We inspect sewers for towns and build our own equipment for our crews.
We need a tethered, wheeled pipe inspection crawler with a fixed forward camera, 24 a year.

1. It runs in round pipes from 200 mm bore upward, and passes 20 mm debris on a flat floor.
2. It goes in through a 600 mm manhole: at most 500 mm long with its tow gear stretched out, and at most 7 kg without tether. Its lifting point carries 170 N.
3. It travels at 0.2 m/s. The wheels of each side get 2 N m steadily and 4 N m briefly. It works 50 m from the manhole, against 30 N of cable drag.
4. It connects to our reels. These give 48 V, an RS-485 pair and a video pair through a 5 mm six-core tether, whose 1.5 mm strength member breaks at 2.8 kN. The crawler may draw 80 W. The stop button on the reel cuts the supply.
5. It is IP68 and survives lying under 3 m of sewage.
6. A stuck or dead crawler is hauled out by its tether with up to 1 kN, level or rising up to 40 degrees. Without power it must not run away on a gradient of 1 in 10.
7. The picture stays upright, with at least 400 lm of light ahead.
8. Crews change whatever wears outside the watertight body with hand tools beside the manhole, and never open that body there.
9. Our workshop does general machining, sheet work, welding, printing, small mouldings and electronics. Foundries, heat treaters, grinders, platers and component stockists are within reach.

---

**What the pipe and the pull ask for**

1. **Width comes from the 200 mm bore.** I put the treads' outer edges 70.5 mm from the centre plane. They touch the pipe there, so its centre is √(100² − 70.5²) = 70.9 mm above the wheels' lowest points. The wheel nuts, 167 mm over both sides, then clear the wall by 13 mm, and the lifting eye, 141 mm high, by 30 mm.

2. **Grip sets the useful pull.** I plan for 6.2 kg. At a friction of 0.6 the crawler pulls 0.6 × 6.2 × 9.81 = 36 N on a flat floor. In the 200 mm pipe the wheels wedge against the wall, and each side can use about 1.4 N m before it slips. The 2 N m asked for covers that; 4 N m is for jams.

**Six wheels and two motors in a narrow body**

3. **Six 110 mm wheels, 121 mm apart.** Four wheels at the same ends would leave 132 mm between treads, where a lip more than 34 mm high grounds the hull. Six leave 11 mm. Each side has its own drive, so the crawler steers by skidding and needs no steering joints.

4. **The motors lie in tandem.** The body is 60 mm wide outside and 43 mm inside. A gearmotor is 88 mm long without its shaft, so it can't lie across. Two 32 mm gearboxes side by side need 64 mm. Tail to tail they fit, with 2 mm between them. One drives the left front axle, the other the right rear.

5. **A 24 V coreless motor on a 139:1 planetary gearbox.** At 1.3 A it gives 0.035 × (1.3 − 0.06) × 139 × 0.7 × 0.95 = 4.0 N m at the wheels, and at 0.7 A 2.1 N m. The gearbox then carries 4.2 N m against 6 N m continuous, so the current limit protects it in a stall. At 35 rpm a 110 mm wheel runs 0.2 m/s.

6. **Mitre gears, not worms, turn the corner.** A worm would lock the wheels of a dead crawler and scrub its treads all the way home. A 1:1 hardened pair, module 1.5 with 16 teeth, lets them roll. At 4 N m the tooth force is 4 / 0.0102 = 390 N. The pinion has two bearings of its own, and the motor shaft floats in its D-bore and gives torque only. The bracket butts against the two cartridges of its axle line, which sets the mesh without shims.

**Driving three wheels through grit**

7. **One open 1/2 × 1/8 inch roller chain a side.** Sewer grit packs under a toothed belt, and a gear train over 121 mm needs several more wheels and a case. The chain's greatest pull is 4 / 0.02254 = 177 N. A straight lower run would only graze the middle sprocket, so two guide idlers lift the chain on either side and wrap it 110 degrees, or 3.4 teeth, round it.

8. **Wear is taken up in fixed steps.** Each idler stands on an eccentric of 4 mm throw, locked by a pin in one of nine holes; the front guide has two pins and a single setting. A plain clamped eccentric could creep under load. The crest idler and rear guide take in 13.7 mm, 2% of the chain. The idlers run wet on polymer bushes, since ball bearings out there would need seals.

**Keeping sewage out**

9. **Each axle is a cartridge.** Two 12 × 24 × 6 bearings stand 16.5 mm apart with a double-lip seal outside them, behind a greased 0.5 mm maze under the sprocket. The tooth force overhangs the inner bearing and loads it with 390 × 29.3 / 16.5 = 0.69 kN; with the loads of chain and wheel I estimate 0.8 kN, against a static rating near 1.45 kN.

10. **A box open at the top, with one lid.** A tube with end caps needs two large joints, and the drives would have to pass in from the ends. Here they are lowered in, and one O-ring lies in the rim. Screw holes are blind except for four bracket screws, which have bonded seals. Dry gas at 0.5 bar outweighs 3 m of water, 0.3 bar.

**Wheels a crew can change**

11. **Stock 110 mm skate wheels, ground to 100 mm.** This leaves a flat 19.5 mm wide for a 19 mm ribbed rubber tread. Carbide grit is moulded into the ribs' faces and their outer edges, which alone touch a round pipe, since slime that halves the friction of plain rubber would leave 18 N of pull against 30 N of cable drag. The sprocket's hub takes the place of the inner skate bearing and drives the spokes through eight dogs; a bush replaces the outer one. A split pin, a nut and a washer free the wheel.

**The path of the 1 kN pull**

12. **The pull bypasses the connector.** The strength member is spliced round a thimble, linked to a 5 mm tow plate of 7075. The jacket continues to the plug in a slack loop. At 40 degrees, 643 N of lift acts 45 mm behind the rear bolt. Stress there is 28,900 / (30.6 × 5² / 6) = 227 MPa, against a yield of 500. That bolt takes about 643 × 80 / 35 = 1.5 kN, or 104 MPa; even the softest stainless grade, A2-50, yields only at 210. Two 5 mm dowels take the shear.

13. **The plate sits on metal.** A pad of the lid rises 0.2 mm above the top panel, so the laminate isn't squeezed and the bolts keep their preload.

**Sight, supply and leads**

14. **A fixed camera behind glass, two 250 lm lamps below it.** A flat on the camera holder rests on a shelf in the body and keeps the view upright while the body stands level. When a side climbs the wall the picture would tilt with it, so a video processor on the board turns it back by the inclinometer's reading. That crops the corners.

15. **One board above the motors.** It makes 24, 12 and 5 V from the tether. Motors at their limit, lamps, camera and a video processor held to 2 W take 62.4 + 6 + 1.2 + 2 = 71.6 W, which leaves 8.4 W for conversion and logic. Motor leads rise through side notches in tray and board; the socket's lead is held off the gears by a slot in the tray.

**Making 24 a year**

- Hull, lid, brackets, motor flanges, bezel: milled 6061. Casting patterns don't pay at this number.
- Cartridges, hub bushes, camera holder: turned 6061.
- Axles: turned 420, with the seal track hardened, then ground with both journals.
- Sprockets, idlers, eccentrics: turned and milled 303; sprockets are also broached.
- Tow plate: laser-cut, then milled. Side facings: laser-cut PET. Top panel: milled laminate.
- Wheel nuts: turned 303. Bearing spacers: turned 6061 or 303. Lifting eye: bent 304. Camera rings: laser-cut NBR. Control board: FR4.
- Tray: printed PA12. Treads: moulded chloroprene rubber, with primed silicon carbide grit strewn into the mould's rib pockets, over their floors and outer edges.
- Bought: gearmotors, mitre gears, chains, skate wheels, bearings, seals, lamps, camera, connectors, tow link and thimble.

**Assembly and service**

1. Stick on the facings and press in the index pins.
2. Build the cartridges; fit the two undriven end ones.
3. Lower each motor with its bracket, bring the driven cartridge into mesh and screw both to the wall. Fit the middle cartridges.
4. Fit lamps, camera, window, socket, tray, board, leads and valve.
5. Build up the lid, close it and test for leaks.
6. Fit sprockets, idlers, chains and wheels.
7. Plug in the tether, splice it round the thimble, bind and pot it.

Wheels with their treads, chains, sprockets and idlers come off with the body closed. The rear guide can be set only with the middle wheel off.

**Check against the brief**

1. 200 mm bore: met, with 13 mm to spare at the wheel nuts. Debris of 20 mm: met, with 27.5 mm under the chains and 34 mm under the hull.
2. Length: met, 430 mm of the 500, from bezel to the end of the potting. Mass: 6.2 kg estimated, to be weighed. Lifting eye at 170 N: to be proof-tested.
3. Speed: met by the motor's rating, 39 rpm at 2 N m, which gives π × 0.11 × 39 / 60 = 0.22 m/s against 0.2. Torque: 2.1 and 4.0 N m calculated, to be tested along with the bearings. Pull and 50 m reach: to be tested. 36 N leaves a thin margin over 30 N. In slime the pull counts as missed until the treads' grit is measured there to hold a friction of 30 / (6.2 × 9.81) = 0.49. The grit may scratch plastic pipes: the towns must be asked whether they allow it, and a no means another tread for those pipes.
4. Reel connection: plug and six cores fit; data and video are to be tested. Stop button: without the 48 V a relay leaves both motors open, and only gearbox drag holds the crawler; to be tested on the gradient of point 6. 80 W: to be tested; it needs conversion losses and logic to stay within 8.4 W.
5. IP68 at 3 m: to be tested.
6. 1 kN: to be tested. Plate and bolts hold by calculation; lid screws, lid seal, splice and potting are unproven. Gradient: 6.1 N is needed, and gearbox drag of about 0.5 N m a side would give 18 N; to be tested. Hauling must stay below 0.3 m/s, or the motors overspeed; whether your reels can keep to that is still to be asked.
7. Upright view: met while the crawler stands level; with a side up the wall it rests on the video processor, whose turning and 2 W draw are to be tested. Light: met, 500 lm rated against 400.
8. Site repair: met for wheels, chains, sprockets and idlers. Missed for the tether's end, whose splice and potting are workshop jobs. A screwed cone clamp for the strength member, with a gland on the jacket, and a plug with screw terminals must replace them; the clamp has to be tested at 1 kN and may add 70 mm at most.
9. 24 a year: met by these processes. Cost: not costed.

In round pipes, above all the smallest, the flat treads bear on their outer edges and will wear there first. I chose them for full contact on flat floors, but the edges' life is open: it has to be measured in a 200 mm pipe, and if it is too short the ribs need bevelled edges. The grit goes with the edges, so treads that have lost it there must be changed before work in slime.

**The worn tether end**

The model that follows still has the potted splice and its plug. The clamp that replaces them holds up release, since crews must be able to renew that end beside the manhole. So does the measurement of the treads' grip in slime.

design.py (build123d, millimetres) builds the pieces and their assembly, and ends with product, the parts list, where each made piece names the folder of its shop programs. Its other words: bodies: what moves as one, the first standing still; joins: how the copies of a body hold; joints: a tree, each at 0 in the pose drawn; flexible: thin and springy; couples: gears, screws, belts and cables; rolls: how it runs on the floor; cables: drawn only; order: each copy with the way it comes from, and how far; show: about six seconds of the product at work; set: formed after fitting; along: threaded on before the wire is fixed; yearly: how many are made in a year; spec: the ratings, loads, sizes and flows of such a product; drives: what moves each axis; tolerances: datums, sizes and fits that matter, by piece. Part 1 of 3:

FILE: design.py
"""Six-wheel tethered pipe inspection crawler. The nose points to -x; the left side is -y."""

from math import asin, atan2, ceil, cos, degrees, hypot, pi, radians, sin, sqrt, tan

from build123d import *


# ---- Hull
NOSE_X, TAIL_X = -170, 145
HULL_W, HULL_TOP = 60, 118
HULL_BOTTOM = 34
CHIN_Z, CHIN_RUN = 83, 23
WALL, FLOOR_Z, POCKET_R = 8.5, 38, 8.5
BAY_X = -141  # front end of the gear bay
STEP_X, STEP_Z, SHELF_Z = -152, 60, 89.5  # steps that follow the chin
RIM_GROOVE = 2  # middle of the groove for the lid's O-ring, outside the hull's opening
SIDE = HULL_W / 2
INSIDE = SIDE - WALL
FACING_T, FACING_MARGIN = 0.5, 4
VALVE_X, VALVE_Z, VALVE_THREAD, VALVE_HEAD_D = 61, 105, 8, 12  # M8 x 1 tank valve
SOCKET_Z, SOCKET_THREAD = 62, 16  # M16 x 1.5 bulkhead socket
BREAK, LEAD_IN = 0.3, 0.5  # chamfers
ORING_CORD, ORING_GLAND, ORING_GROOVE_W = 1.5, 1.2, 2  # squeezed 20%, groove 74% full
VALVE_CORD, VALVE_GLAND, VALVE_GROOVE_W = 1, 0.8, 1.3

# ---- Lid and what stands on it
LID_T = 3
LID_TOP = HULL_TOP + LID_T
SPIGOT_T, SPIGOT_PLAY = 7, 0.25  # it locates the lid and keeps every hole inside the seal blind
LID_SCREW_X, LID_SCREW_PITCH, LID_SCREW_Y = -130, 61, 27
NOSE_SCREW_X, NOSE_SCREW_Y = -164, 22
LID_SCREWS = [(x, side * y) for side in (-1, 1) for x, y in [(NOSE_SCREW_X, NOSE_SCREW_Y), *((LID_SCREW_X + k * LID_SCREW_PITCH, LID_SCREW_Y) for k in range(5))]]
PANEL_FROM, PANEL_TO, PANEL_W, PANEL_T, PANEL_R = -115, 131, 44, 3, 2
PANEL_TOP = LID_TOP + PANEL_T
PANEL_SCREWS = [(8, -18.5), (8, 18.5)]
EYE_X, EYE_R, EYE_WIRE, EYE_RISE = 4, 7, 4, 8
EYE_LEG, EYE_POCKET_D, EYE_POCKET = 17.5, 10, 7  # the nuts under the panel lie in pockets of the lid
EYE_LEGS = [(EYE_X - EYE_R, 0), (EYE_X + EYE_R, 0)]
TOW_FROM, TOW_W, TOW_T, TOW_CORNER = 88, 42, 5, 14
TOW_HOLE_X, TOW_HOLE_D, TOW_TAIL_R = 165, 10, 10
TOW_BOLTS, TOW_BOLT_L = [(100, 0), (125, 0)], 14
PAD_FROM, PAD_W, PAD_R, PAD_H, PAD_PLAY = 90, 32, 8, PANEL_T + 0.2, 0.5  # the lid rises through the panel and seats the tow plate
TOW_DOWELS = [((TOW_BOLTS[0][0] + TOW_BOLTS[1][0]) / 2, y) for y in (-10, 10)]  # they take the pull's shear and yaw
TOW_DOWEL_D, TOW_DOWEL_L, TOW_DOWEL_DEPTH, TOW_SOCKET = 5, 10, 6.5, 3.8
TOW_Z = LID_TOP + PAD_H

# ---- Tow link, thimble and tether
LINK_WIRE, LINK_INSIDE, LINK_STRAIGHT, LINK_GAP = 4, 11.5, 20, 5.5  # 4 mm quick link
LINK_YAW, LINK_RISE, THIMBLE_RISE = 12, 40, 6
THIMBLE_R, THIMBLE_TIP, THIMBLE_WALL, THIMBLE_FLANGE = 9.5, 32, 1, 3
TETHER_D = 5
# Places and headings of the loop from plug to potting. It is 212 long, so that it stays slack with the tether straight up
TETHER_LOOP = [((247, 18, 55), (1, 0.5, -0.4)), ((289, 44, 59), (0.5, 0.45, 0.75)), ((284, 48, 101), (-0.6, -0.3, 0.8))]
BRAID_D = 1.5  # the tether's aramid strength member
BINDING_FROM, BINDING_TURNS, BINDING_CORD = 26, 10, 1
POTTING_TO, POTTING_COVER = 42, 1.2  # from the centre of the thimble's crown; resin over the tether's jacket
PLUG_RING_D, PLUG_BODY_D, PLUG_CAP_D = 24, 17, 20
PLUG_RING_TO, PLUG_BODY_TO, PLUG_CAP_TO = 28, 49, 64  # behind the tail
SOCKET_FLANGE, SOCKET_BARREL_D, SOCKET_BARREL = 4, 20, 12

# ---- Wheels: inline-skate standard, hub 24 wide with two 22 x 7 seats
AXLE_PITCH = 121
TREAD_D, TREAD_W, TREAD_BAND, RIBS, RIB_W = 110, 19, 2, 35, 4.4
TREAD_SCREW_GAPS = (0, 2, 13, 24)  # gaps between ribs that take a screw
TREAD_TURNS = (-44, -38, -117, 106, 207, 250)  # where each tread's first screw stands
AXLE_Z = TREAD_D / 2
TYRE_D, CORE_D, WHEEL_W, WHEEL_Y = 100, 72, 24, 61
SKATE_D = 110  # the wheel as cast, before its round crown is ground flat for the tread
CORE_HUB_D, CORE_BORE, SEAT_D, SEAT_W, SPOKES, SPOKE_ROOT = 28, 17, 22, 7, 8, 7.6
WHEEL_IN, WHEEL_OUT = WHEEL_Y - WHEEL_W / 2, WHEEL_Y + WHEEL_W / 2
HUB_FLANGE_D, HUB_FLANGE_T, HUB_SLEEVE_D, HUB_SLEEVE = 39, 4, 16, 9.7
DOG_BORE, DOG_H, DOG_PLAY = 30.6, 6, 0.2  # a dog on the sprocket's flange stands between each two spokes
WASHER_T, NUT_D, NUT_L, NUT_PIN_D, SPLIT_PIN_L = 1.6, 14, 9, 2.5, 22
NUT_HOLE_D, NUT_HOLE_ANGLES = 3, (0, 90)
NUT_Y = WHEEL_OUT + WASHER_T

# ---- Axles and cartridges; each _Y is a distance from the hull's centre plane
AXLE_D, BEARING_BORE, COLLAR_D, AXLE_THREAD, GEAR_SEAT_D = 10, 12, 14, 8, 8
JOURNAL_D, JOURNAL_LIMITS = BEARING_BORE + 0.01, [-0.009, 0.002]  # 12 k6, since the inner rings turn under their load
LAND_D = BEARING_BORE - 0.05  # the seal's track, which the outer bearing passes without touching
SLIP, TIGHT = 0.03, 0.02  # clearance of a slip fit; interference of a dowel
BEARING_D, BEARING_W, SPACER_W = 24, 6, 10.5  # 6901 bearings
THIN_BORE, THIN_W = 15, 5  # 6802 bearings, of the same outside diameter, in the motor brackets
BORE_CLIP_T, BORE_GROOVE_D, BORE_GROOVE_W = 1.2, 25.2, 1.3  # DIN 472, 24
LIP_D = 21.5  # shoulders and spacers that touch the outer rings only
SEAL_D, SEAL_W = 19, 5
CARTRIDGE_D, CARTRIDGE_BODY_D, SEAL_HOUSING_D = 29, 28, 23
CARTRIDGE_IN, CARTRIDGE_STEP, CARTRIDGE_OUT = 15.7, 42, 46.5
FLANGE_D, FLANGE_T, FLANGE_SCREW_R, FLANGE_SCREW_ANGLES = 42, 3, 17.5, (90, 210, 330)
ORING_Y, ORING_GROOVE_D = 26, CARTRIDGE_D - 2 * ORING_GLAND
BEARING_IN = 18
BEARING_OUT = BEARING_IN + 2 * BEARING_W + SPACER_W
MAZE = 0.5  # greased gap between the cartridge's stepped nose and the sprocket that hoods it
SHOULDER_Y = CARTRIDGE_OUT + MAZE
RAMP_ANGLE = 20  # the cone that opens the seal's lips on to their track, and on which the sprocket seats
AXLE_IN, AXLE_SEAT_TO, AXLE_OUT, THREAD_RELIEF = 17, 71, NUT_Y + NUT_L, 2.5
KEY_W, KEY_L, KEY_Y, KEY_SEAT, KEYWAY = 3, 14, 58, 1.8, 6.4  # DIN 6885, 3 x 3

# ---- Chain: 1/2 x 1/8 inch, ISO 606 no. 081
CHAIN_PITCH, LINKS, ROLLER_D, CHAIN_INSIDE, PLATE_T, PLATE_H, CHAIN_Y = 12.7, 54, 7.75, 3.3, 1, 9.9, 39.5
CHAIN_PIN_D, CHAIN_PIN_L = 3.6, 10.2
TEETH, TOOTH_T, TIP_D, GAP_R, TOOTH_TAPER = 11, 3, 50, 4, 0.5
IDLER_TEETH, IDLER_TIP_D = 9, 40
PITCH_R, IDLER_PITCH_R = (CHAIN_PITCH / 2 / sin(pi / teeth) for teeth in (TEETH, IDLER_TEETH))
SPROCKET_Y = CHAIN_Y - TOOTH_T / 2
SPROCKET_NECK_D, IDLER_HUB_D = 32, 23  # ISO 606 allows 32.2 and 23.8 beside the teeth
SAG_X, SAG_Z, SAG_R = 176, 675.2, 600  # the slack span hangs on this arc

# ---- Idlers: a crest idler, and two guides that wrap the chain 110 degrees round the middle sprocket
BUSH_BORE, BUSH_D, BUSH_L, BUSH_FLANGE_D, BUSH_FLANGE_T, BUSH_PLAY, END_FLOAT = 15, 17, 4.5, 23, 1, 0.08, 0.2  # flanged polymer bushes
IDLER_IN, IDLER_OUT = 35, 42.5
THROW, ECCENTRIC_FLATS, ECCENTRIC_LAND_D, ECCENTRIC_LAND = 4, 27, 17, 0.7
STUD_WASHER_D, STUD_WASHER_T, STUD_L = 15, 1.2, 20
# Each eccentric is locked by a pin of the hull in one of its index holes, and seats in no other position. The end holes are its stops.
# The front guide has a pin in both end holes, and so only one setting; crest and rear guide take in 13.7 mm, 2% of the chain, or let out 2.5.
INDEX_R, INDEX_STEP, INDEX_SPAN, INDEX_HOLE_D, INDEX_HOLE_DEPTH = 10.5, 20, 80, 2.6, 2.3
INDEX_PIN_D, INDEX_PIN_L, INDEX_PIN_DEPTH = 2.5, 8, 5.2
IDLER_MOUNTS = [  # the screw's x and z, the angles of the pins round it, and the angle of the throw with a new chain
    (-51, 50, (-INDEX_SPAN, INDEX_SPAN), 0),
    (-43, 99, (0,), -3 * INDEX_STEP),
    (51, 55, (180,), 180 + 2 * INDEX_STEP),
]

# ---- Drive: 32 mm planetary gearmotor and 1:1 mitre pair
GEARBOX_D, GEARBOX_L, CAN_D, CAN_L, ENCODER_D, ENCODER_L = 32, 40, 26, 42, 24, 6
SHAFT_D, SHAFT_L, SHAFT_FLAT, BOSS_D, BOSS_L, MOTOR_CIRCLE = 8, 20, 3, 19, 2, 26
MOTOR_Y = 2  # shaft beside the centre plane
MITRE_MODULE, MITRE_TEETH, MITRE_FACE, MITRE_HUB_D, MITRE_PIN_D, MITRE_PIN_AT = 1.5, 16, 5, 14, 2.5, 16.2
MITRE_BACK = BEARING_IN + MOTOR_Y  # mounting distance
PINION_SHOULDER_D, PINION_SHOULDER, PINION_SPAN = 17, 15, 8  # the pinion runs in two bearings of its own, so far apart
PINION_SEAT_D = THIN_BORE + 0.01  # m5
PINION_BACK = PINION_SHOULDER + PINION_SPAN + THIN_W
MOUNT_T, MOUNT_SPIGOT, MOUNT_SCREW_R, MOUNT_SCREW_ANGLES = 3, 1, 19.5, (0, 110, 220)  # the flange between gearbox and bracket
MOUNT_FROM, MOUNT_TO, MOUNT_R = (-18.5, -16), (23, 22), 3
BRACKET_BACK = PINION_BACK + MOUNT_SPIGOT
MOTOR_FACE = BRACKET_BACK + MOUNT_T  # behind the axle
BRACKET_T = BRACKET_BACK - CARTRIDGE_BODY_D / 2  # the bracket butts on the two cartridges, which sets the mesh
BRACKET_W = 2 * INSIDE - 0.2
BRACKET_X = AXLE_PITCH - BRACKET_BACK + BRACKET_T / 2
BRACKET_SCREW_BACK, BRACKET_SCREW_ZS, BRACKET_SCREW_HOLE = 24, (44, 69), 4.2  # behind the driven axle, through the wall on its side
BONDED_SEAL_D, BONDED_SEAL_T = 7, 1

# ---- Tray and control board
TRAY_Z, TRAY_L, TRAY_W, TRAY_T, POST_D, POST_H, TRAY_SCREW_Y = 82, 264, 42, 3, 8, 3, 16.5
TRAY_SCREWS = [(i * BRACKET_X, j * TRAY_SCREW_Y) for i in (-1, 1) for j in (-1, 1)]
BOARD_L, BOARD_W, BOARD_T = 176, 41, 1.6
BOARD_Z = TRAY_Z + TRAY_T + POST_H
BOARD_SCREWS = [(-83, -16), (-83, 16), (-8, 16), (8, -16), (83, -16), (83, 16)]
NOTCH_X, NOTCH_W, NOTCH_Y = 8, 8, 17  # ways for the motor leads
TAIL_NOTCH_X, TAIL_NOTCH_Y, TAIL_NOTCH_W = 126, -4, 4  # holds the socket's lead off the gears
LEAD_TOP = 109  # the leads arch this high, under the lid
HEADER_PITCH, HEADER_W, HEADER_H, PLUG_H = 2.5, 5.8, 7, 9.8  # JST XH
HEADERS = {"tether": (83, 0, 7), "left": (-29, -9, 6), "right": (29, 9, 6), "camera": (-83, -6.8, 3), "lamp": (-83, 5.5, 4)}  # x, y, ways

# ---- Camera
CAMERA_Z, BEZEL_D, BEZEL_L = 100, 33, 8
BEZEL_W, BEZEL_T, BEZEL_R, BEZEL_SCREW_Y = 56, 2.5, 4, 22.5
WINDOW_D, WINDOW_T, WINDOW_PLAY, APERTURE_D = 29, 2.5, 0.4, 24
GASKET_T, GASKET_SET = 1.5, 1.2  # the two rings as cut, and as squeezed
HOLDER_D, HOLDER_L, HOLDER_FLANGE, HOLDER_PLAY = 25, 14, 1.5, 0.1
FLAT_BELOW = CAMERA_Z - SHELF_Z - HOLDER_PLAY  # this flat lies on the hull's shelf and keeps the view upright
FLAT_ABOVE = FLAT_BELOW + 0.3  # it clears the lid, and is too high to pass over the shelf
LENS_D, LENS_PLAY, CAMERA_W, CAMERA_L = 12, 0.2, 14, 12  # M12 lens
EAR_Y, EAR_W, EAR_T = 9, 4.4, 1.5  # the lens mount's two ears, M2 at 18 centres
BEZEL_POCKET = HOLDER_FLANGE + 2 * GASKET_SET + WINDOW_T
LENS_L = HOLDER_L + HOLDER_FLANGE + 0.5

# ---- Lamps, in the chin
LAMP_X, LAMP_Y, LAMP_Z, LAMP_D, LAMP_L = -159.5, 12.5, 71, 18, 14
LAMP_THREAD, LAMP_SHANK, LAMP_SEAT_D = 10, 9.5, 19  # M10 x 1

# ---- Screws; those in tapped metal are set with medium threadlocker
CLEAR, CLOSE_M3, CLOSE_M5 = {2: 2.4, 3: 3.4, 4: 4.5, 5: 5.5}, 3.2, 5.3
TAP_DRILL = {2: 1.6, 3: 2.5, 4: 3.3, 5: 4.2}
SHORT_M2, SHORT_M3, LONG_M3 = (4.2, 5), (6, 7), (7.5, 8.5)  # blind holes: thread depth, drill depth
LONG_M4, IN_LID, IN_WALL, IN_PAD = (7.6, 8.7), (7.2, 8.3), (6.4, 7.6), (10.3, 11.5)
DRILL_POINT, FLAT_POINT = 140, 180
REAM, REAM_SHORT = 0.2, 0.6  # a dowel's hole is drilled so much smaller, and so much deeper
SINK, SUNK_HEAD = {3: 6.9, 5: 11.4}, {3: 6.72, 5: 11.2}  # ISO 10642

UP = (Align.CENTER, Align.CENTER, Align.MIN)
DOWN = (Align.CENTER, Align.CENTER, Align.MAX)
FLIP = Rot(180, 0, 0)


def section(*outline):
    """Half section of a round piece, from (diameter, z) corners."""
    with BuildSketch(Plane.XZ) as half:
        Polygon(*[(d / 2, z) for d, z in outline], align=None)
    return half.sketch


def blind_hole(size, depth, core, drill, point=DRILL_POINT):
    """The room of a drilled hole that is tapped or reamed to size, from z = 0 downward."""
    with BuildPart() as hole:
        revolve(section((0, 0), (size, 0), (size, -depth), (core, -depth), (core, -drill), (0, -drill - core / 2 / tan(radians(point / 2)))), Axis.Z)
    return hole.part


def blind_thread(size, depths, point=DRILL_POINT):
    return blind_hole(size, depths[0], TAP_DRILL[size], depths[1], point)


def dowel_hole(d, depth):
    return blind_hole(d - TIGHT, depth, d - REAM, depth + REAM_SHORT)


def polar(r, angle):
    return r * cos(radians(angle)), r * sin(radians(angle))


def beside(x, z, r, angle):
    u, v = polar(r, angle)
    return x + u, z + v


def across(x, z, side, turn=0):
    """A place on the centre plane whose z points out through the left (-1) or right (1) wall."""
    return Location(Plane((x, 0, z), x_dir=(cos(radians(turn)), 0, sin(radians(turn))), z_dir=(0, side, 0)))


def out(distance):
    return Pos(0, 0, distance)


AXLES = [(side * k * AXLE_PITCH, side) for side in (-1, 1) for k in (1, 0, -1)]  # the driven one first on each side
STUDS = [(x, z) for x, z, pins, setting in IDLER_MOUNTS]
IDLER_CENTRES = [beside(x, z, THROW, setting) for x, z, pins, setting in IDLER_MOUNTS]
INDEX_PINS = [beside(x, z, INDEX_R, angle) for x, z, pins, setting in IDLER_MOUNTS for angle in pins]
MOTOR_HOLES = [polar(MOTOR_CIRCLE / 2, 45 + 90 * k) for k in range(4)]
MOUNT_SCREWS = [polar(MOUNT_SCREW_R, a) for a in MOUNT_SCREW_ANGLES]
BRACKET_SCREWS = [(side * (AXLE_PITCH - BRACKET_SCREW_BACK), z, side) for side in (-1, 1) for z in BRACKET_SCREW_ZS]
FLANGE_SCREWS = [polar(FLANGE_SCREW_R, a) for a in FLANGE_SCREW_ANGLES]
NOSE = Location(Plane((NOSE_X, 0, CAMERA_Z), x_dir=(0, -1, 0), z_dir=(-1, 0, 0)))
LAMPS = [NOSE * Pos(y, LAMP_Z - CAMERA_Z, NOSE_X - LAMP_X) for y in (LAMP_Y, -LAMP_Y)]
TAIL = Location(Plane((TAIL_X, 0, SOCKET_Z), x_dir=(0, 1, 0), z_dir=(1, 0, 0)))
HULL_OUTLINE = [(NOSE_X, HULL_TOP), (NOSE_X, CHIN_Z), (NOSE_X + CHIN_RUN, HULL_BOTTOM), (TAIL_X, HULL_BOTTOM), (TAIL_X, HULL_TOP)]
POCKETS = [  # from x, to x, floor
    (NOSE_X + WALL, TAIL_X - WALL, SHELF_Z),
    (STEP_X, TAIL_X - WALL, STEP_Z),
    (BAY_X, TAIL_X - WALL, FLOOR_Z),
]


def chain_run():
    """The chain's pins (x, z), and by each wheel's x the angle of a roller seat in it."""
    front, crest, rear = IDLER_CENTRES
    wheels = [(*crest, IDLER_PITCH_R), (-AXLE_PITCH, AXLE_Z, PITCH_R), (*front, -IDLER_PITCH_R), (0, AXLE_Z, PITCH_R), (*rear, -IDLER_PITCH_R), (AXLE_PITCH, AXLE_Z, PITCH_R), (SAG_X, SAG_Z, -SAG_R)]
    spans = []
    for (x, z, r), (x2, z2, r2) in zip(wheels, wheels[1:] + wheels[:1]):
        gap = hypot(x2 - x, z2 - z)
        spans.append((atan2(z2 - z, x2 - x) - asin((r2 - r) / gap), sqrt(gap**2 - (r2 - r) ** 2)))
    pins, seats, done = [], {}, 0
    for k, (x, z, r) in enumerate(wheels):
        arrive, (leave, length) = spans[k - 1][0], spans[k]
        step = 2 * asin(CHAIN_PITCH / 2 / r)
        wrapped = ((leave - arrive) / step) % (2 * pi / abs(step))
        seat, tooth = degrees(arrive + (ceil(done) - done) * step) - (90 if r > 0 else -90), degrees(abs(step))
        seats[x] = 90 + (seat - 90 + tooth / 2) % tooth - tooth / 2
        for n in range(ceil(done), ceil(done + wrapped + length / CHAIN_PITCH)):
            heading, straight = arrive + min(n - done, wrapped) * step, max(n - done - wrapped, 0) * CHAIN_PITCH
            pins.append((x + r * sin(heading) + straight * cos(heading), z - r * cos(heading) + straight * sin(heading)))
        done += wrapped + length / CHAIN_PITCH
    return pins[:LINKS], seats


CHAIN_PINS, SEAT_ANGLE = chain_run()


# ======== Hull, lid and covers


def opening(grow):
    """The hull's opening, larger all round by so much."""
    with BuildSketch() as mouth, Locations(((NOSE_X + TAIL_X) / 2, 0)):
        RectangleRounded(TAIL_X - NOSE_X - 2 * (WALL - grow), 2 * (INSIDE + grow), POCKET_R + grow)
    return mouth.sketch


def make_hull():
    with BuildPart() as hull:
        with BuildSketch(Plane.XZ):
            Polygon(*HULL_OUTLINE, align=None)
        extrude(amount=SIDE, both=True)
        for start, end, floor in POCKETS:
            with BuildSketch(Plane.XY.offset(floor)), Locations(((start + end) / 2, 0)):
                RectangleRounded(end - start, 2 * INSIDE, POCKET_R)
            extrude(amount=HULL_TOP - floor, mode=Mode.SUBTRACT)
        with BuildSketch(Plane.XY.offset(HULL_TOP)):  # the lid's O-ring lies in the rim
            add(opening(RIM_GROOVE + ORING_GROOVE_W / 2))
            add(opening(RIM_GROOVE - ORING_GROOVE_W / 2), mode=Mode.SUBTRACT)
        extrude(amount=-ORING_GLAND, mode=Mode.SUBTRACT)
        for x, side in AXLES:  # cartridge seats
            with Locations(across(x, AXLE_Z, side)):
                Cylinder(CARTRIDGE_D / 2, SIDE, align=UP, mode=Mode.SUBTRACT)
            with Locations(across(x, AXLE_Z, side) * out(SIDE)):
                Cone(CARTRIDGE_D / 2, CARTRIDGE_D / 2 + LEAD_IN, LEAD_IN, align=DOWN, mode=Mode.SUBTRACT)
        with Locations(*[across(x + u, AXLE_Z + v, side) * out(SIDE) for x, side in AXLES for u, v in FLANGE_SCREWS]):
            add(blind_thread(3, SHORT_M3), mode=Mode.SUBTRACT)
        with Locations(*[(x, y, HULL_TOP) for x, y in LID_SCREWS]):
            add(blind_thread(3, LONG_M3), mode=Mode.SUBTRACT)
        with Locations(*[NOSE * Pos(y, 0) for y in (-BEZEL_SCREW_Y, BEZEL_SCREW_Y)]):
            add(blind_thread(4, LONG_M4), mode=Mode.SUBTRACT)
        with Locations(*[across(x, z, side) * out(SIDE) for x, z, side in BRACKET_SCREWS]):
            Hole(BRACKET_SCREW_HOLE / 2, WALL)
        with Locations(*[across(x, z, side) * out(SIDE) for x, z in STUDS for side in (-1, 1)]):
            add(blind_thread(5, IN_WALL, FLAT_POINT), mode=Mode.SUBTRACT)
        with Locations(*[across(x, z, side) * out(SIDE) for x, z in INDEX_PINS for side in (-1, 1)]):
            add(dowel_hole(INDEX_PIN_D, INDEX_PIN_DEPTH), mode=Mode.SUBTRACT)
        with Locations(across(VALVE_X, VALVE_Z, -1)):
            Cylinder(VALVE_THREAD / 2, SIDE, align=UP, mode=Mode.SUBTRACT)
        with Locations(NOSE):
            Cylinder(HOLDER_D / 2, WALL, align=DOWN, mode=Mode.SUBTRACT)
            Cone(HOLDER_D / 2, HOLDER_D / 2 + LEAD_IN, LEAD_IN, align=DOWN, mode=Mode.SUBTRACT)
        with Locations(*LAMPS):
            Cylinder(LAMP_SEAT_D / 2, LAMP_L, align=UP, mode=Mode.SUBTRACT)
            Cylinder(LAMP_THREAD / 2, LAMP_SHANK + 1, align=DOWN, mode=Mode.SUBTRACT)
        with Locations(TAIL):
            Hole(SOCKET_THREAD / 2, WALL + 1)
    return hull.part


def facing(side):
    inset = FACING_MARGIN
    with BuildPart() as sheet:
        with BuildSketch():
            Polygon((NOSE_X + inset, HULL_TOP), (NOSE_X + inset, CHIN_Z), (NOSE_X + CHIN_RUN + inset - 1, HULL_BOTTOM), (TAIL_X - inset, HULL_BOTTOM), (TAIL_X - inset, HULL_TOP), align=None)
            with Locations(*[(x, AXLE_Z) for x in (-AXLE_PITCH, 0, AXLE_PITCH)]):
                Circle(FLANGE_D / 2 + 0.5, mode=Mode.SUBTRACT)
                Rectangle(FLANGE_D + 1, FLANGE_D, align=(Align.CENTER, Align.MAX), mode=Mode.SUBTRACT)
            for z in BRACKET_SCREW_ZS:
                with Locations((side * AXLE_PITCH, z)):
                    SlotCenterPoint((-side * BRACKET_SCREW_BACK * 2 / 3, 0), (-side * BRACKET_SCREW_BACK, 0), BONDED_SEAL_D + 2, mode=Mode.SUBTRACT)
            with Locations(*STUDS):
                Circle(ECCENTRIC_LAND_D / 2 + 0.5, mode=Mode.SUBTRACT)
            with Locations(*INDEX_PINS):
                Circle(INDEX_PIN_D, mode=Mode.SUBTRACT)
            if side < 0:
                with Locations((VALVE_X, VALVE_Z)):
                    Circle(VALVE_HEAD_D / 2 + 0.5, mode=Mode.SUBTRACT)
        extrude(amount=FACING_T)
    return sheet.part


def make_left_facing():
    return facing(-1)


def make_right_facing():
    return facing(1)


def pad(grow=0, past=0):
    """The tow plate's seat, larger all round by grow, and longer at the tail by past."""
    with BuildSketch() as seat, Locations(((PAD_FROM + PANEL_TO + past) / 2, 0)):
        RectangleRounded(PANEL_TO + past - PAD_FROM + 2 * grow, PAD_W + 2 * grow, PAD_R + grow)
    return seat.sketch


def make_lid():
    """z = 0 is the face that is screwed down on the hull's rim."""
    with BuildPart() as lid:
        with BuildSketch():
            with Locations(((NOSE_X + TAIL_X) / 2, 0)):
                RectangleRounded(TAIL_X - NOSE_X, HULL_W, 1)
            with Locations(*LID_SCREWS):
                Circle(CLOSE_M3 / 2, mode=Mode.SUBTRACT)
        extrude(amount=LID_T)
        extrude(opening(-SPIGOT_PLAY), -SPIGOT_T)
        chamfer(lid.edges().group_by(Axis.Z)[0], LEAD_IN)
        extrude(pad(), LID_T + PAD_H)
        with Locations(*[(x, y, LID_T) for x, y in PANEL_SCREWS]):
            add(blind_thread(3, IN_LID), mode=Mode.SUBTRACT)
        with Locations(*[(x, y, LID_T + PAD_H) for x, y in TOW_BOLTS]):
            add(blind_thread(5, IN_PAD), mode=Mode.SUBTRACT)
        with Locations(*[(x, y, LID_T + PAD_H) for x, y in TOW_DOWELS]):
            add(dowel_hole(TOW_DOWEL_D, TOW_DOWEL_DEPTH), mode=Mode.SUBTRACT)
        with Locations(*[(x, y, LID_T) for x, y in EYE_LEGS]):
            Hole(EYE_POCKET_D / 2, EYE_POCKET)
    return lid.part


def make_top_panel():
    with BuildPart() as panel:
        with BuildSketch():
            with Locations(((PANEL_FROM + PANEL_TO) / 2, 0)):
                RectangleRounded(PANEL_TO - PANEL_FROM, PANEL_W, PANEL_R)
            with Locations(*PANEL_SCREWS):
                Circle(CLEAR[3] / 2, mode=Mode.SUBTRACT)
            with Locations(*EYE_LEGS):
                Circle(CLEAR[4] / 2, mode=Mode.SUBTRACT)
            add(pad(PAD_PLAY, PAD_W), mode=Mode.SUBTRACT)
        extrude(amount=PANEL_T)
    return panel.part


def make_tow_plate():
    with BuildPart() as plate:
        with BuildSketch() as outline:
            reach = hypot(TOW_HOLE_X - PANEL_TO, TOW_W / 2)
            taper = degrees(atan2(TOW_W / 2, TOW_HOLE_X - PANEL_TO) - asin(TOW_TAIL_R / reach))
            u, v = polar(TOW_TAIL_R, 90 - taper)
            with BuildLine():
                Polyline((TOW_HOLE_X + u, v), (PANEL_TO, TOW_W / 2), (TOW_FROM, TOW_W / 2), (TOW_FROM, -TOW_W / 2), (PANEL_TO, -TOW_W / 2), (TOW_HOLE_X + u, -v))
                ThreePointArc((TOW_HOLE_X + u, -v), (TOW_HOLE_X + TOW_TAIL_R, 0), (TOW_HOLE_X + u, v))
            make_face()
            fillet(outline.vertices().sort_by(Axis.X)[:4], TOW_CORNER)
            with Locations((TOW_HOLE_X, 0)):
                Circle(TOW_HOLE_D / 2, mode=Mode.SUBTRACT)
        extrude(amount=TOW_T)
        with Locations(*[(x, y, TOW_T) for x, y in TOW_BOLTS]):
            CounterSinkHole(CLEAR[5] / 2, SINK[5] / 2, counter_sink_angle=90)
        with Locations(*TOW_DOWELS):
            Cylinder((TOW_DOWEL_D + SLIP) / 2, TOW_SOCKET, align=UP, mode=Mode.SUBTRACT)
    return plate.part


def make_lifting_eye():
    with BuildPart() as eye:
        with BuildLine(Plane.XZ) as path:
            Line((-EYE_R, -EYE_LEG), (-EYE_R, 0))
            ThreePointArc((-EYE_R, 0), (0, EYE_R), (EYE_R, 0))
            Line((EYE_R, 0), (EYE_R, -EYE_LEG))
        with BuildSketch(Plane.XY.offset(-EYE_LEG)), Locations((-EYE_R, 0)):
            Circle(EYE_WIRE / 2)
        sweep(path=path.line)
    return eye.part


# ======== Cartridges and axles; each is built with z = 0 on the hull's centre plane

CARTRIDGE_SPIGOT = [(CARTRIDGE_BODY_D - 2 * BREAK, CARTRIDGE_IN), (CARTRIDGE_BODY_D, CARTRIDGE_IN + BREAK), (CARTRIDGE_BODY_D, INSIDE), (CARTRIDGE_D - SLIP, INSIDE + 2 * LEAD_IN), (CARTRIDGE_D - SLIP, SIDE), (FLANGE_D, SIDE)]
CARTRIDGE_NOSE = [(FLANGE_D, SIDE + FLANGE_T), (CARTRIDGE_BODY_D, SIDE + FLANGE_T), (CARTRIDGE_BODY_D, CARTRIDGE_STEP), (SEAL_HOUSING_D, CARTRIDGE_STEP), (SEAL_HOUSING_D, CARTRIDGE_OUT - BREAK), (SEAL_HOUSING_D - 2 * BREAK, CARTRIDGE_OUT)]
SEAL_LEAD_IN = [(SEAL_D + 2 * BREAK, CARTRIDGE_OUT), (SEAL_D, CARTRIDGE_OUT - BREAK)]
CARTRIDGE_BORE = [(SEAL_D, BEARING_OUT + 0.4), (LIP_D, BEARING_OUT + 0.4), (LIP_D, BEARING_OUT), (BEARING_D, BEARING_OUT), (BEARING_D, CARTRIDGE_IN + BREAK), (BEARING_D + 2 * BREAK, CARTRIDGE_IN)]


def groove(floor, mouth, start, width):
    """Half section of a groove, from its floor diameter to beyond its mouth."""
    return section((floor, start), (mouth, start), (mouth, start + width), (floor, start + width))


def make_cartridge():
    with BuildPart() as cartridge:
        revolve(section(*CARTRIDGE_SPIGOT, *CARTRIDGE_NOSE, *SEAL_LEAD_IN, *CARTRIDGE_BORE), Axis.Z)
        revolve(groove(ORING_GROOVE_D, FLANGE_D, ORING_Y - ORING_GROOVE_W / 2, ORING_GROOVE_W), Axis.Z, mode=Mode.SUBTRACT)
        revolve(groove(BORE_GROOVE_D, LIP_D, BEARING_IN - BORE_GROOVE_W, BORE_GROOVE_W), Axis.Z, mode=Mode.SUBTRACT)
        with Locations(*[(u, v, SIDE + FLANGE_T) for u, v in FLANGE_SCREWS]):
            Hole(CLEAR[3] / 2, FLANGE_T)
    return cartridge.part


SPACER_D, SPACER_BORE = BEARING_D - 0.1, LIP_D


def make_bearing_spacer():  # as long as the axle's collar, so that the pack is pressed home by its outer rings
    with BuildPart() as spacer:
        Cylinder(SPACER_D / 2, SPACER_W, align=UP)
        Hole(SPACER_BORE / 2)
    return spacer.part


def shaft_end(d, z, way):
    """Two corners of a chamfered end at z; way is the side on which the metal lies."""
    return [(d - 2 * LEAD_IN, z), (d, z + way * LEAD_IN)][::way]


def ramp(d):
    """The corner at this diameter on the cone between the seal's track and the wheel seat."""
    return d, SHOULDER_Y + (LAND_D - d) / 2 / tan(radians(RAMP_ANGLE))


RELIEF_D, GEAR_SEAT_IN = 6.2, 7.5
COLLAR_IN, COLLAR_OUT = BEARING_IN + BEARING_W, BEARING_OUT - BEARING_W
AXLE_COLLAR = [(JOURNAL_D, COLLAR_IN), (COLLAR_D, COLLAR_IN), (COLLAR_D, COLLAR_OUT)]
AXLE_JOURNAL = [(JOURNAL_D, COLLAR_OUT), (JOURNAL_D, BEARING_OUT), (LAND_D, BEARING_OUT), ramp(LAND_D)]
AXLE_OUTBOARD = [ramp(AXLE_D - SLIP), *shaft_end(AXLE_D - SLIP, AXLE_SEAT_TO, -1), (AXLE_THREAD, AXLE_SEAT_TO), (AXLE_THREAD, AXLE_OUT - 1), (AXLE_THREAD - 2, AXLE_OUT)]
STUB_INBOARD = shaft_end(JOURNAL_D, AXLE_IN, 1)
DRIVE_INBOARD = [*shaft_end(GEAR_SEAT_D - SLIP, GEAR_SEAT_IN, 1), (GEAR_SEAT_D - SLIP, BEARING_IN + 0.1), *shaft_end(JOURNAL_D, BEARING_IN + 0.1, 1)]
NUT_PIN_Y, MITRE_PIN_Y = NUT_Y + NUT_L / 2, MITRE_PIN_AT - MOTOR_Y


def axle(inboard):
    """A bearing is pressed on from each end, against the collar; the seal's track is hardened, and ground with both journals."""
    with BuildPart() as shaft:
        revolve(section((0, inboard[0][1]), *inboard, *AXLE_COLLAR, *AXLE_JOURNAL, *AXLE_OUTBOARD, (0, AXLE_OUT)), Axis.Z)
        revolve(groove(RELIEF_D, AXLE_D, AXLE_SEAT_TO, THREAD_RELIEF), Axis.Z, mode=Mode.SUBTRACT)
        with BuildSketch(Plane.YZ.offset(AXLE_D / 2 - KEY_SEAT)), Locations((0, KEY_Y)):
            SlotOverall(KEY_L, KEY_W, rotation=90)
        extrude(amount=KEY_W, mode=Mode.SUBTRACT)
        with Locations(out(NUT_PIN_Y) * Rot(0, 90, 0)):
            Cylinder(NUT_PIN_D / 2, NUT_D, mode=Mode.SUBTRACT)
    return shaft.part


def make_stub_axle():
    return axle(STUB_INBOARD)


def make_drive_axle():
    with BuildPart() as shaft:
        add(axle(DRIVE_INBOARD))
        with Locations(out(MITRE_PIN_Y) * Rot(0, 90, 0)):
            Cylinder(MITRE_PIN_D / 2, MITRE_HUB_D, mode=Mode.SUBTRACT)
    return shaft.part


# ======== Chain wheels


def tooth_outline(teeth, pitch_r):
    """Teeth for 1/2 inch roller chain; each flank is struck from the next roller seat."""
    half, flank = 180 / teeth, CHAIN_PITCH - GAP_R
    with BuildSketch() as tooth:
        for seat, mode in ((-half, Mode.ADD), (half, Mode.INTERSECT)):
            with Locations(polar(pitch_r, seat)):
                Circle(flank, mode=mode)
    with BuildSketch() as wheel:
        RegularPolygon(pitch_r, teeth)
        with PolarLocations(0, teeth, start_angle=half):
            add(tooth.sketch)
        with PolarLocations(pitch_r, teeth):
            Circle(GAP_R, mode=Mode.SUBTRACT)
    return wheel.sketch


def rim(tip):
    """Corners of a chain wheel's rim, from its inner face outward; the tips are thinned to enter the chain."""
    return [(tip - 5, SPROCKET_Y), (tip, SPROCKET_Y + TOOTH_TAPER), (tip, SPROCKET_Y + TOOTH_T - TOOTH_TAPER), (tip - 5, SPROCKET_Y + TOOTH_T)]


def plain_bore(d, start, end):
    """Corners of a bore with a lead-in at each end, from end down to start."""
    return [(d + 2 * BREAK, end), (d, end - BREAK), (d, start + BREAK), (d + 2 * BREAK, start)]


HUB_FLANGE_Y, HUB_SEAT_TO, HUB_END = WHEEL_IN - HUB_FLANGE_T, WHEEL_IN + SEAT_W - 0.1, WHEEL_IN + SEAT_W + HUB_SLEEVE
SPROCKET_NECK = [(SPROCKET_NECK_D, SPROCKET_Y + TOOTH_T), (SPROCKET_NECK_D, HUB_FLANGE_Y)]
SPROCKET_HUB = [(HUB_FLANGE_D, HUB_FLANGE_Y), (HUB_FLANGE_D, WHEEL_IN), (SEAT_D - SLIP, WHEEL_IN), *shaft_end(SEAT_D - SLIP, HUB_SEAT_TO, -1), (HUB_SLEEVE_D, HUB_SEAT_TO), *shaft_end(HUB_SLEEVE_D, HUB_END, -1)]
SPROCKET_BORE = [(AXLE_D + 2 * BREAK, HUB_END), (AXLE_D, HUB_END - BREAK), ramp(AXLE_D), ramp(LAND_D)]
SPROCKET_HOOD = [(SEAL_HOUSING_D + 2 * MAZE, SHOULDER_Y), (SEAL_HOUSING_D + 2 * MAZE, CARTRIDGE_STEP + MAZE), (CARTRIDGE_BODY_D + 2 * MAZE, CARTRIDGE_STEP + MAZE), (CARTRIDGE_BODY_D + 2 * MAZE, SPROCKET_Y)]
DOG_GAP = SPOKE_ROOT + 2 * DOG_PLAY


def make_sprocket():  # its hub takes the place of the inner skate bearing, and its flange stays inside the chain's pins
    with BuildPart() as sprocket:
        revolve(section(*rim(TIP_D), *SPROCKET_NECK, *SPROCKET_HUB, *SPROCKET_BORE, *SPROCKET_HOOD), Axis.Z)
        with BuildSketch(Plane.XY.offset(SPROCKET_Y)):
            Circle(TIP_D)
            add(tooth_outline(TEETH, PITCH_R), mode=Mode.SUBTRACT)
        extrude(amount=TOOTH_T, mode=Mode.SUBTRACT)
        with BuildSketch(Plane.XY.offset(WHEEL_IN)):
            Circle(HUB_FLANGE_D / 2)
            Circle(DOG_BORE / 2, mode=Mode.SUBTRACT)
            with PolarLocations(HUB_FLANGE_D / 2, SPOKES, start_angle=180 / SPOKES):
                Rectangle(HUB_FLANGE_D / 2, DOG_GAP, mode=Mode.SUBTRACT)
        extrude(amount=DOG_H)
        Box(KEYWAY, KEY_W, HUB_END, align=(Align.MIN, Align.CENTER, Align.MIN), mode=Mode.SUBTRACT)
    return sprocket.part


IDLER_BACK = [(IDLER_HUB_D - 2 * BREAK, IDLER_IN), (IDLER_HUB_D, IDLER_IN + BREAK), (IDLER_HUB_D, SPROCKET_Y)]
IDLER_FRONT = [(IDLER_HUB_D, SPROCKET_Y + TOOTH_T), (IDLER_HUB_D, IDLER_OUT)]
IDLER_BORE = plain_bore(BUSH_D, IDLER_IN, IDLER_OUT)


def make_idler():
    with BuildPart() as idler:
        revolve(section(*IDLER_BACK, *rim(IDLER_TIP_D), *IDLER_FRONT, *IDLER_BORE), Axis.Z)
        extrude(tooth_outline(IDLER_TEETH, IDLER_PITCH_R), IDLER_OUT, dir=(0, 0, 1), mode=Mode.INTERSECT)
    return idler.part


def make_idler_bush():  # one in each end of the hub; they run wet and need no grease
    with BuildPart() as bush:
        Cylinder(BUSH_FLANGE_D / 2, BUSH_FLANGE_T, align=UP)
        Cylinder(BUSH_D / 2 + TIGHT, BUSH_L - BUSH_FLANGE_T, align=DOWN)
        Hole(BUSH_BORE / 2)
    return bush.part


ECCENTRIC_IN = SIDE + ECCENTRIC_LAND
ECCENTRIC_FACE, ECCENTRIC_OUT = IDLER_IN - BUSH_FLANGE_T - END_FLOAT / 2, IDLER_OUT + BUSH_FLANGE_T + END_FLOAT / 2
ECCENTRIC_JOURNAL = [(BUSH_BORE - BUSH_PLAY, ECCENTRIC_FACE), (BUSH_BORE - BUSH_PLAY, ECCENTRIC_OUT - BREAK), (BUSH_BORE - BUSH_PLAY - 2 * BREAK, ECCENTRIC_OUT)]
INDEX_HOLES = [beside(-THROW, 0, INDEX_R, angle) for angle in range(-INDEX_SPAN, INDEX_SPAN + 1, INDEX_STEP)]


def make_eccentric():  # with its screw slackened 2.5 mm it lifts off the pin and turns to the next hole
    with BuildPart() as eccentric:
        extrude(hex_socket(ECCENTRIC_FLATS, ECCENTRIC_IN), ECCENTRIC_FACE - ECCENTRIC_IN)
        revolve(section((0, ECCENTRIC_FACE), *ECCENTRIC_JOURNAL, (0, ECCENTRIC_OUT)), Axis.Z)
        with Locations((-THROW, 0, SIDE)):
            Cylinder(ECCENTRIC_LAND_D / 2, ECCENTRIC_LAND, align=UP)
            Hole(CLOSE_M5 / 2)
        with Locations(*[(u, v, ECCENTRIC_IN) for u, v in INDEX_HOLES]):
            Cylinder(INDEX_HOLE_D / 2, INDEX_HOLE_DEPTH, align=UP, mode=Mode.SUBTRACT)
    return eccentric.part


def make_chain():
    links = list(zip(CHAIN_PINS, CHAIN_PINS[1:] + CHAIN_PINS[:1]))
    places = [Location(((x + x2) / 2, (z + z2) / 2), degrees(atan2(z2 - z, x2 - x))) for (x, z), (x2, z2) in links]
    with BuildSketch() as plate:
        with BuildLine():
            u, v = polar(PLATE_H / 2, 65)
            eye = CHAIN_PITCH / 2
            for way in (1, -1):
                ThreePointArc((way * (eye - u), -v), (way * (eye + PLATE_H / 2), 0), (way * (eye - u), v))
                ThreePointArc((u - eye, way * v), (0, way * (v - 1)), (eye - u, way * v))
        make_face()
    inner, outer = CHAIN_INSIDE / 2, CHAIN_INSIDE / 2 + PLATE_T + 0.1
    with BuildPart() as chain:
        with BuildSketch(), Locations(*CHAIN_PINS):
            Circle(ROLLER_D / 2)
        extrude(amount=inner, both=True)
        for level, which in ((inner, places[::2]), (outer, places[1::2])):
            with BuildSketch(Plane.XY.offset(level), Plane.XY.offset(-level - PLATE_T)), Locations(*which):
                add(plate.sketch)
            extrude(amount=PLATE_T, dir=(0, 0, 1))
        with BuildSketch(), Locations(*CHAIN_PINS):
            Circle(CHAIN_PIN_D / 2)
        extrude(amount=CHAIN_PIN_L / 2, both=True)
    return chain.part


# ======== Wheels

HUB_BUSH_OUTSIDE = [*shaft_end(SEAT_D - SLIP, 0, 1), (SEAT_D - SLIP, SEAT_W)]
NUT_OUTSIDE = [(NUT_D, 0), *shaft_end(NUT_D, NUT_L, -1)]


def make_hub_bush():  # takes the place of the outer skate bearing
    with BuildPart() as bush:
        revolve(section(*HUB_BUSH_OUTSIDE, *plain_bore(AXLE_D, 0, SEAT_W)), Axis.Z)
    return bush.part


def make_wheel_nut():  # round M8 nut for a hook spanner; the split pin goes in at any quarter turn
    with BuildPart() as nut:
        revolve(section((0, 0), *NUT_OUTSIDE, (0, NUT_L)), Axis.Z)
        Hole(AXLE_THREAD / 2)
        with Locations(*[out(NUT_L / 2) * Rot(0, 0, angle) * Rot(0, 90, 0) for angle in NUT_HOLE_ANGLES]):
            Cylinder(NUT_HOLE_D / 2, NUT_D, mode=Mode.SUBTRACT)
    return nut.part


def make_wheel_core():
    half, rim = WHEEL_W / 2, CORE_D - 7
    with BuildSketch() as spoke:
        root = SPOKE_ROOT / 2
        upper = [(CORE_HUB_D / 2 - 1, root), (18, root), (21, 2.6), (24, 4.6), (rim / 2 + 1, 5.6), (rim / 2 + 1, 3.6), (24.6, 2.6)]
        Polygon(*upper, (20.5, 0), *[(u, -v) for u, v in reversed(upper)], align=None)
    with BuildPart() as core:
        with BuildSketch(), PolarLocations(0, SPOKES, start_angle=180 / SPOKES):
            add(spoke.sketch)
        extrude(amount=half, both=True)
        dish = [(0, half - 1), (CORE_HUB_D, half - 1), (48, half - 3), (CORE_D, half - 3)]
        revolve(section(*dish, *[(d, -z) for d, z in reversed(dish)]), Axis.Z, mode=Mode.INTERSECT)
        revolve(section((rim, 3 - half), (CORE_D - 3, 0.5 - half), (CORE_D, 0.5 - half), (CORE_D, half - 0.5), (CORE_D - 3, half - 0.5), (rim, half - 3)), Axis.Z)
        Cylinder(CORE_HUB_D / 2, WHEEL_W)
        with Locations(out(half), Rot(180, 0, 0) * out(half)):
            CounterBoreHole(CORE_BORE / 2, SEAT_D / 2, SEAT_W)
    return core.part


TREAD_SCREW_D, TREAD_SCREW_L, TREAD_HOLE_D = 2.2, 9.5, 2.4
TREAD_SCREWS = [Rot(0, 0, gap * 360 / RIBS) * Pos(TYRE_D / 2 + TREAD_BAND, 0) * Rot(0, 90, 0) for gap in TREAD_SCREW_GAPS]


def make_tyre():
    half = WHEEL_W / 2
    widest = SKATE_D / 2 - half
    flat = sqrt(half**2 - (TYRE_D / 2 - widest) ** 2)  # half of what is ground; the tread lies wholly on it
    with BuildPart() as tyre:
        with BuildSketch(Plane.XZ):
            with BuildLine():
                Polyline((widest, -half), (CORE_D / 2, 0.5 - half), (CORE_D / 2, half - 0.5), (widest, half))
                for way in (1, -1):
                    RadiusArc((widest, way * half), (TYRE_D / 2, way * flat), way * half)
                Line((TYRE_D / 2, -flat), (TYRE_D / 2, flat))
            make_face()
        revolve(axis=Axis.Z)
        with Locations(*TREAD_SCREWS):
            Hole(0.75 * TREAD_SCREW_D / 2, TREAD_SCREW_L + 1)
    return tyre.part


def ribbed_band():
    with BuildPart() as band:
        with BuildSketch():
            Circle(TYRE_D / 2 + TREAD_BAND)
            with PolarLocations(TREAD_D / 2 - 2.5, RIBS, start_angle=180 / RIBS):
                RectangleRounded(5, RIB_W, 1.5)
            Circle(TYRE_D / 2, mode=Mode.SUBTRACT)
        extrude(amount=TREAD_W / 2, both=True)
    return band.part


def make_tread():
    with BuildPart() as tread:
        add(ribbed_band())
        with Locations(*TREAD_SCREWS):
            Hole(TREAD_HOLE_D / 2, TREAD_BAND + 1)
    return tread.part


# ======== Drive


BRACKET_WALL, BRACKET_FOOT, BRACKET_TOP = MOTOR_Y + INSIDE, FLOOR_Z - AXLE_Z, TRAY_Z - AXLE_Z
BRACKET_LIP = BRACKET_BACK - PINION_SHOULDER


def make_motor_bracket():
    """z = 0 is the face that takes the motor's flange, y is up, and the origin is on the motor's shaft."""
    with BuildPart() as bracket:
        with BuildSketch() as outline:
            with Locations((BRACKET_WALL, BRACKET_FOOT)):
                Rectangle(BRACKET_W, BRACKET_TOP - BRACKET_FOOT, align=(Align.MAX, Align.MIN))
            chamfer(outline.vertices().group_by(Axis.Y)[0], 1)
        extrude(amount=BRACKET_T)
        Hole(LIP_D / 2)
        Cylinder(BEARING_D / 2, BRACKET_LIP, align=UP, mode=Mode.SUBTRACT)
        Cone(BEARING_D / 2 + BREAK, BEARING_D / 2, BREAK, align=UP, mode=Mode.SUBTRACT)
        with Locations(*[Pos(u, v) * FLIP for u, v in MOUNT_SCREWS]):
            add(blind_thread(3, SHORT_M3), mode=Mode.SUBTRACT)
        with Locations(*[Pos(BRACKET_WALL, z - AXLE_Z, BRACKET_BACK - BRACKET_SCREW_BACK) * Rot(0, 90, 0) for z in BRACKET_SCREW_ZS]):
            add(blind_thread(4, LONG_M4), mode=Mode.SUBTRACT)
        with Locations(*[Pos(MOTOR_Y + y, BRACKET_TOP, BRACKET_T / 2) * Rot(-90, 0, 0) for y in (-TRAY_SCREW_Y, TRAY_SCREW_Y)]):
            add(blind_thread(3, LONG_M3), mode=Mode.SUBTRACT)
    return bracket.part

def mount_outline():
    with BuildSketch() as outline, Locations(MOUNT_FROM):
        RectangleRounded(*[b - a for a, b in zip(MOUNT_FROM, MOUNT_TO)], MOUNT_R, align=(Align.MIN, Align.MIN))
    return outline.sketch


def make_motor_flange():
    """z = 0 takes the gearbox's face: pilot 19, four M3 on a 26 circle. The spigot enters the bracket and holds the pinion's bearings in."""
    with BuildPart() as flange:
        extrude(mount_outline(), MOUNT_T)
        Cylinder((BEARING_D - SLIP) / 2, MOUNT_T + MOUNT_SPIGOT, align=UP)
        Hole(BOSS_D / 2)
        with Locations(out(BOSS_L)):
            Cylinder(LIP_D / 2, MOUNT_T, align=UP, mode=Mode.SUBTRACT)
        with Locations(*[(u, v, MOUNT_T + MOUNT_SPIGOT) for u, v in MOTOR_HOLES]):
            CounterSinkHole(CLEAR[3] / 2, SINK[3] / 2 + MOUNT_SPIGOT, counter_sink_angle=90)
        with Locations(*MOUNT_SCREWS):
            Hole(CLEAR[3] / 2)
    return flange.part


PINION_SPACER_BORE, PINION_SPACER_W = THIN_BORE + 0.1, PINION_SPAN - THIN_W


def make_pinion_spacer():  # between the inner rings, so that the pinion is pressed in against the rear one
    with BuildPart() as spacer:
        Cylinder(PINION_SHOULDER_D / 2, PINION_SPACER_W, align=UP)
        Hole(PINION_SPACER_BORE / 2)
    return spacer.part


def make_bracket_spacer():  # between the outer rings
    with BuildPart() as spacer:
        Cylinder(SPACER_D / 2, PINION_SPACER_W, align=UP)
        Hole(SPACER_BORE / 2)
    return spacer.part


def make_gearmotor():  # the can passes between the middle cartridges
    with BuildPart() as motor:
        Cylinder(GEARBOX_D / 2, GEARBOX_L, align=DOWN)
        Cylinder(CAN_D / 2, GEARBOX_L + CAN_L, align=DOWN)
        Cylinder(ENCODER_D / 2, GEARBOX_L + CAN_L + ENCODER_L, align=DOWN)
        Cylinder((BOSS_D - SLIP) / 2, BOSS_L, align=UP)
        with Locations(out(BOSS_L)):
            Hole(SHAFT_D / 2 + 0.02, BOSS_L + SHAFT_D)
        with Locations(*MOTOR_HOLES):
            Hole(3 / 2, 6)
    return motor.part


def make_motor_shaft():
    with BuildPart() as shaft:
        with Locations(out(-SHAFT_D)):
            Cylinder(SHAFT_D / 2, SHAFT_L + SHAFT_D, align=UP)
        chamfer(shaft.edges().sort_by(Axis.Z)[-1], LEAD_IN)
        with Locations((SHAFT_FLAT, 0, BOSS_L + 1)):
            Box(SHAFT_D, SHAFT_D, SHAFT_L, align=(Align.MIN, Align.CENTER, Align.MIN), mode=Mode.SUBTRACT)
    return shaft.part


def mitre(bore, hub_d, hub):
    """A mitre gear with its apex at the origin, its hub toward +z and a tooth on +x; hub: the corners behind the teeth."""
    r, module = MITRE_MODULE * MITRE_TEETH / 2, MITRE_MODULE
    cone = r * sqrt(2)
    small, base = 1 - MITRE_FACE / cone, cone * cos(radians(20))

    def flank(height):
        involute = lambda radius: sqrt(max((radius / base) ** 2 - 1, 0)) - atan2(sqrt(max(radius**2 - base**2, 0)), base)
        angle = (pi * module / 4 - 0.06) / cone + involute(cone) - involute(cone + height)
        return (cone + height) * cos(angle) - cone, (cone + height) * sin(angle)

    with BuildPart() as tooth:
        for k in (1, small):
            with BuildSketch(Plane((k * r, 0, k * r), x_dir=(1, 0, -1), z_dir=(1, 0, 1))):
                with BuildLine():
                    root, *face = [(k * u, k * v) for u, v in (flank(h * module) for h in (-1.5, -0.6, 0.2, 0.95))]
                    back = [(u, -v) for u, v in face]
                    ThreePointArc(*face)
                    ThreePointArc(*back)
                    Line(face[-1], back[-1])
                    Polyline(face[0], root, (root[0], -root[1]), back[0])
                make_face()
        loft()
    deep = 1.25 * module / sqrt(2)
    heel, toe = (2 * (r - deep), r + deep), (2 * (r - deep) * small, (r + deep) * small)
    with BuildPart() as gear:
        revolve(section((bore, toe[1]), toe, heel, (heel[0] - 2, heel[1] + 1), (hub_d, heel[1] + 1), *hub, (bore, hub[-1][1])), Axis.Z)
        with PolarLocations(0, MITRE_TEETH):
            add(tooth.part)
    return gear.part


def make_mitre_gear():
    with BuildPart() as gear:
        add(mitre(GEAR_SEAT_D, MITRE_HUB_D, [(MITRE_HUB_D, MITRE_BACK)]))
        with Locations(out(MITRE_PIN_AT) * Rot(0, 90, 0)):
            Cylinder(MITRE_PIN_D / 2, MITRE_HUB_D, mode=Mode.SUBTRACT)
    return gear.part


def make_mitre_pinion():  # the motor's shaft floats in the D-bore and gives it torque only
    with BuildPart() as gear:
        add(mitre(SHAFT_D + SLIP, PINION_SHOULDER_D, [(PINION_SHOULDER_D, PINION_SHOULDER), (PINION_SEAT_D, PINION_SHOULDER), (PINION_SEAT_D, PINION_BACK - BREAK), (PINION_SEAT_D - 2 * BREAK, PINION_BACK)]))
        with BuildSketch(Plane.XY.offset(PINION_BACK)):
            Circle(SHAFT_D / 2 + 0.5)
            with Locations((SHAFT_FLAT + SLIP / 2, 0)):
                Rectangle(SHAFT_D, SHAFT_D, align=(Align.MIN, Align.CENTER), mode=Mode.INTERSECT)
        extrude(amount=-2 * SHAFT_D)
    return gear.part


# ======== Electronics and camera


def lead_notches():
    with BuildSketch() as notches:
        for way in (-1, 1):
            with Locations((way * NOTCH_X, way * (NOTCH_Y + NOTCH_W))):
                SlotCenterToCenter(2 * NOTCH_W, NOTCH_W, rotation=90)
    return notches.sketch


def make_tray():  # its ends roof the gears
    with BuildPart() as tray:
        with BuildSketch():
            RectangleRounded(TRAY_L, TRAY_W, 4)
            with GridLocations(46, 1, 4, 1):  # air passes between motors and board
                SlotOverall(34, 16, mode=Mode.SUBTRACT)
            add(lead_notches(), mode=Mode.SUBTRACT)
            with Locations((TRAY_L / 2, TAIL_NOTCH_Y)):
                SlotCenterToCenter(TRAY_L - 2 * TAIL_NOTCH_X, TAIL_NOTCH_W, mode=Mode.SUBTRACT)
            with Locations(*TRAY_SCREWS):
                Circle(CLEAR[3] / 2, mode=Mode.SUBTRACT)
        extrude(amount=TRAY_T)
        with Locations(*[(x, y, TRAY_T + POST_H) for x, y in BOARD_SCREWS]):
            Cylinder(POST_D / 2, POST_H, align=DOWN)
            Hole(4 / 2)  # for M3 heat-set inserts
    return tray.part


def make_control_board():
    with BuildPart() as board:
        with BuildSketch():
            RectangleRounded(BOARD_L, BOARD_W, 2)
            add(lead_notches(), mode=Mode.SUBTRACT)
            with Locations(*BOARD_SCREWS):
                Circle(CLOSE_M3 / 2, mode=Mode.SUBTRACT)
        extrude(amount=BOARD_T)
    return board.part


def make_header(ways):
    length = (ways + 1) * HEADER_PITCH
    with BuildPart() as header:
        Box(HEADER_W, length, HEADER_H, align=UP)
        with Locations(out(2)):
            Box(HEADER_W - 1.6, length - 1.6, HEADER_H, align=UP, mode=Mode.SUBTRACT)
        with Locations((HEADER_W / 2, 0, 2)):
            Box(2, 1.6, HEADER_H, align=UP, mode=Mode.SUBTRACT)  # polarising slot
    return header.part


def make_lead_plug(ways):
    length = (ways + 1) * HEADER_PITCH
    with BuildPart() as plug:
        with Locations(out(2)):
            Box(HEADER_W - 1.6 + 2 * TIGHT, length - 1.7, PLUG_H - 2, align=UP)
        with Locations((HEADER_W / 2 - 1, 0, 2)):
            Box(1.8, 1.4, PLUG_H - 2, align=UP)  # key
        with Locations(out(PLUG_H)):
            Box(HEADER_W - 1.6, length, 1, align=DOWN)
    return plug.part


HOLDER_OUTSIDE = [*shaft_end(HOLDER_D - HOLDER_PLAY, -HOLDER_L, 1), (HOLDER_D - HOLDER_PLAY, 0), (WINDOW_D, 0), (WINDOW_D, HOLDER_FLANGE)]
HOLDER_GROOVE_D, HOLDER_GROOVE_AT = HOLDER_D - 2 * ORING_GLAND, -(WALL + ORING_GROOVE_W) / 2
FLAT_L = HOLDER_L - WALL + 0.2
EARS = [(-EAR_Y, 0), (EAR_Y, 0)]


def make_camera_holder():
    with BuildPart() as holder:
        revolve(section((0, -HOLDER_L), *HOLDER_OUTSIDE, (0, HOLDER_FLANGE)), Axis.Z)
        Hole((LENS_D + LENS_PLAY) / 2)
        revolve(groove(HOLDER_GROOVE_D, WINDOW_D, HOLDER_GROOVE_AT, ORING_GROOVE_W), Axis.Z, mode=Mode.SUBTRACT)
        with BuildSketch(Plane.XY.offset(-HOLDER_L)):
            Circle(WINDOW_D / 2)
            with Locations((0, -FLAT_BELOW)):
                Rectangle(2 * WINDOW_D, FLAT_BELOW + FLAT_ABOVE, align=(Align.CENTER, Align.MIN), mode=Mode.SUBTRACT)
        extrude(amount=FLAT_L, mode=Mode.SUBTRACT)
        with Locations(*[Pos(u, v, -HOLDER_L) * Rot(180, 0, 0) for u, v in EARS]):
            add(blind_thread(2, SHORT_M2), mode=Mode.SUBTRACT)
    return holder.part


def make_camera_ring():  # one on each face of the window, free to spread inward
    with BuildPart() as ring:
        Cylinder(WINDOW_D / 2, GASKET_T, align=UP)
        Hole(HOLDER_D / 2)
    return ring.part


def make_window():
    with BuildPart() as window:
        Cylinder(WINDOW_D / 2, WINDOW_T, align=UP)
    return window.part
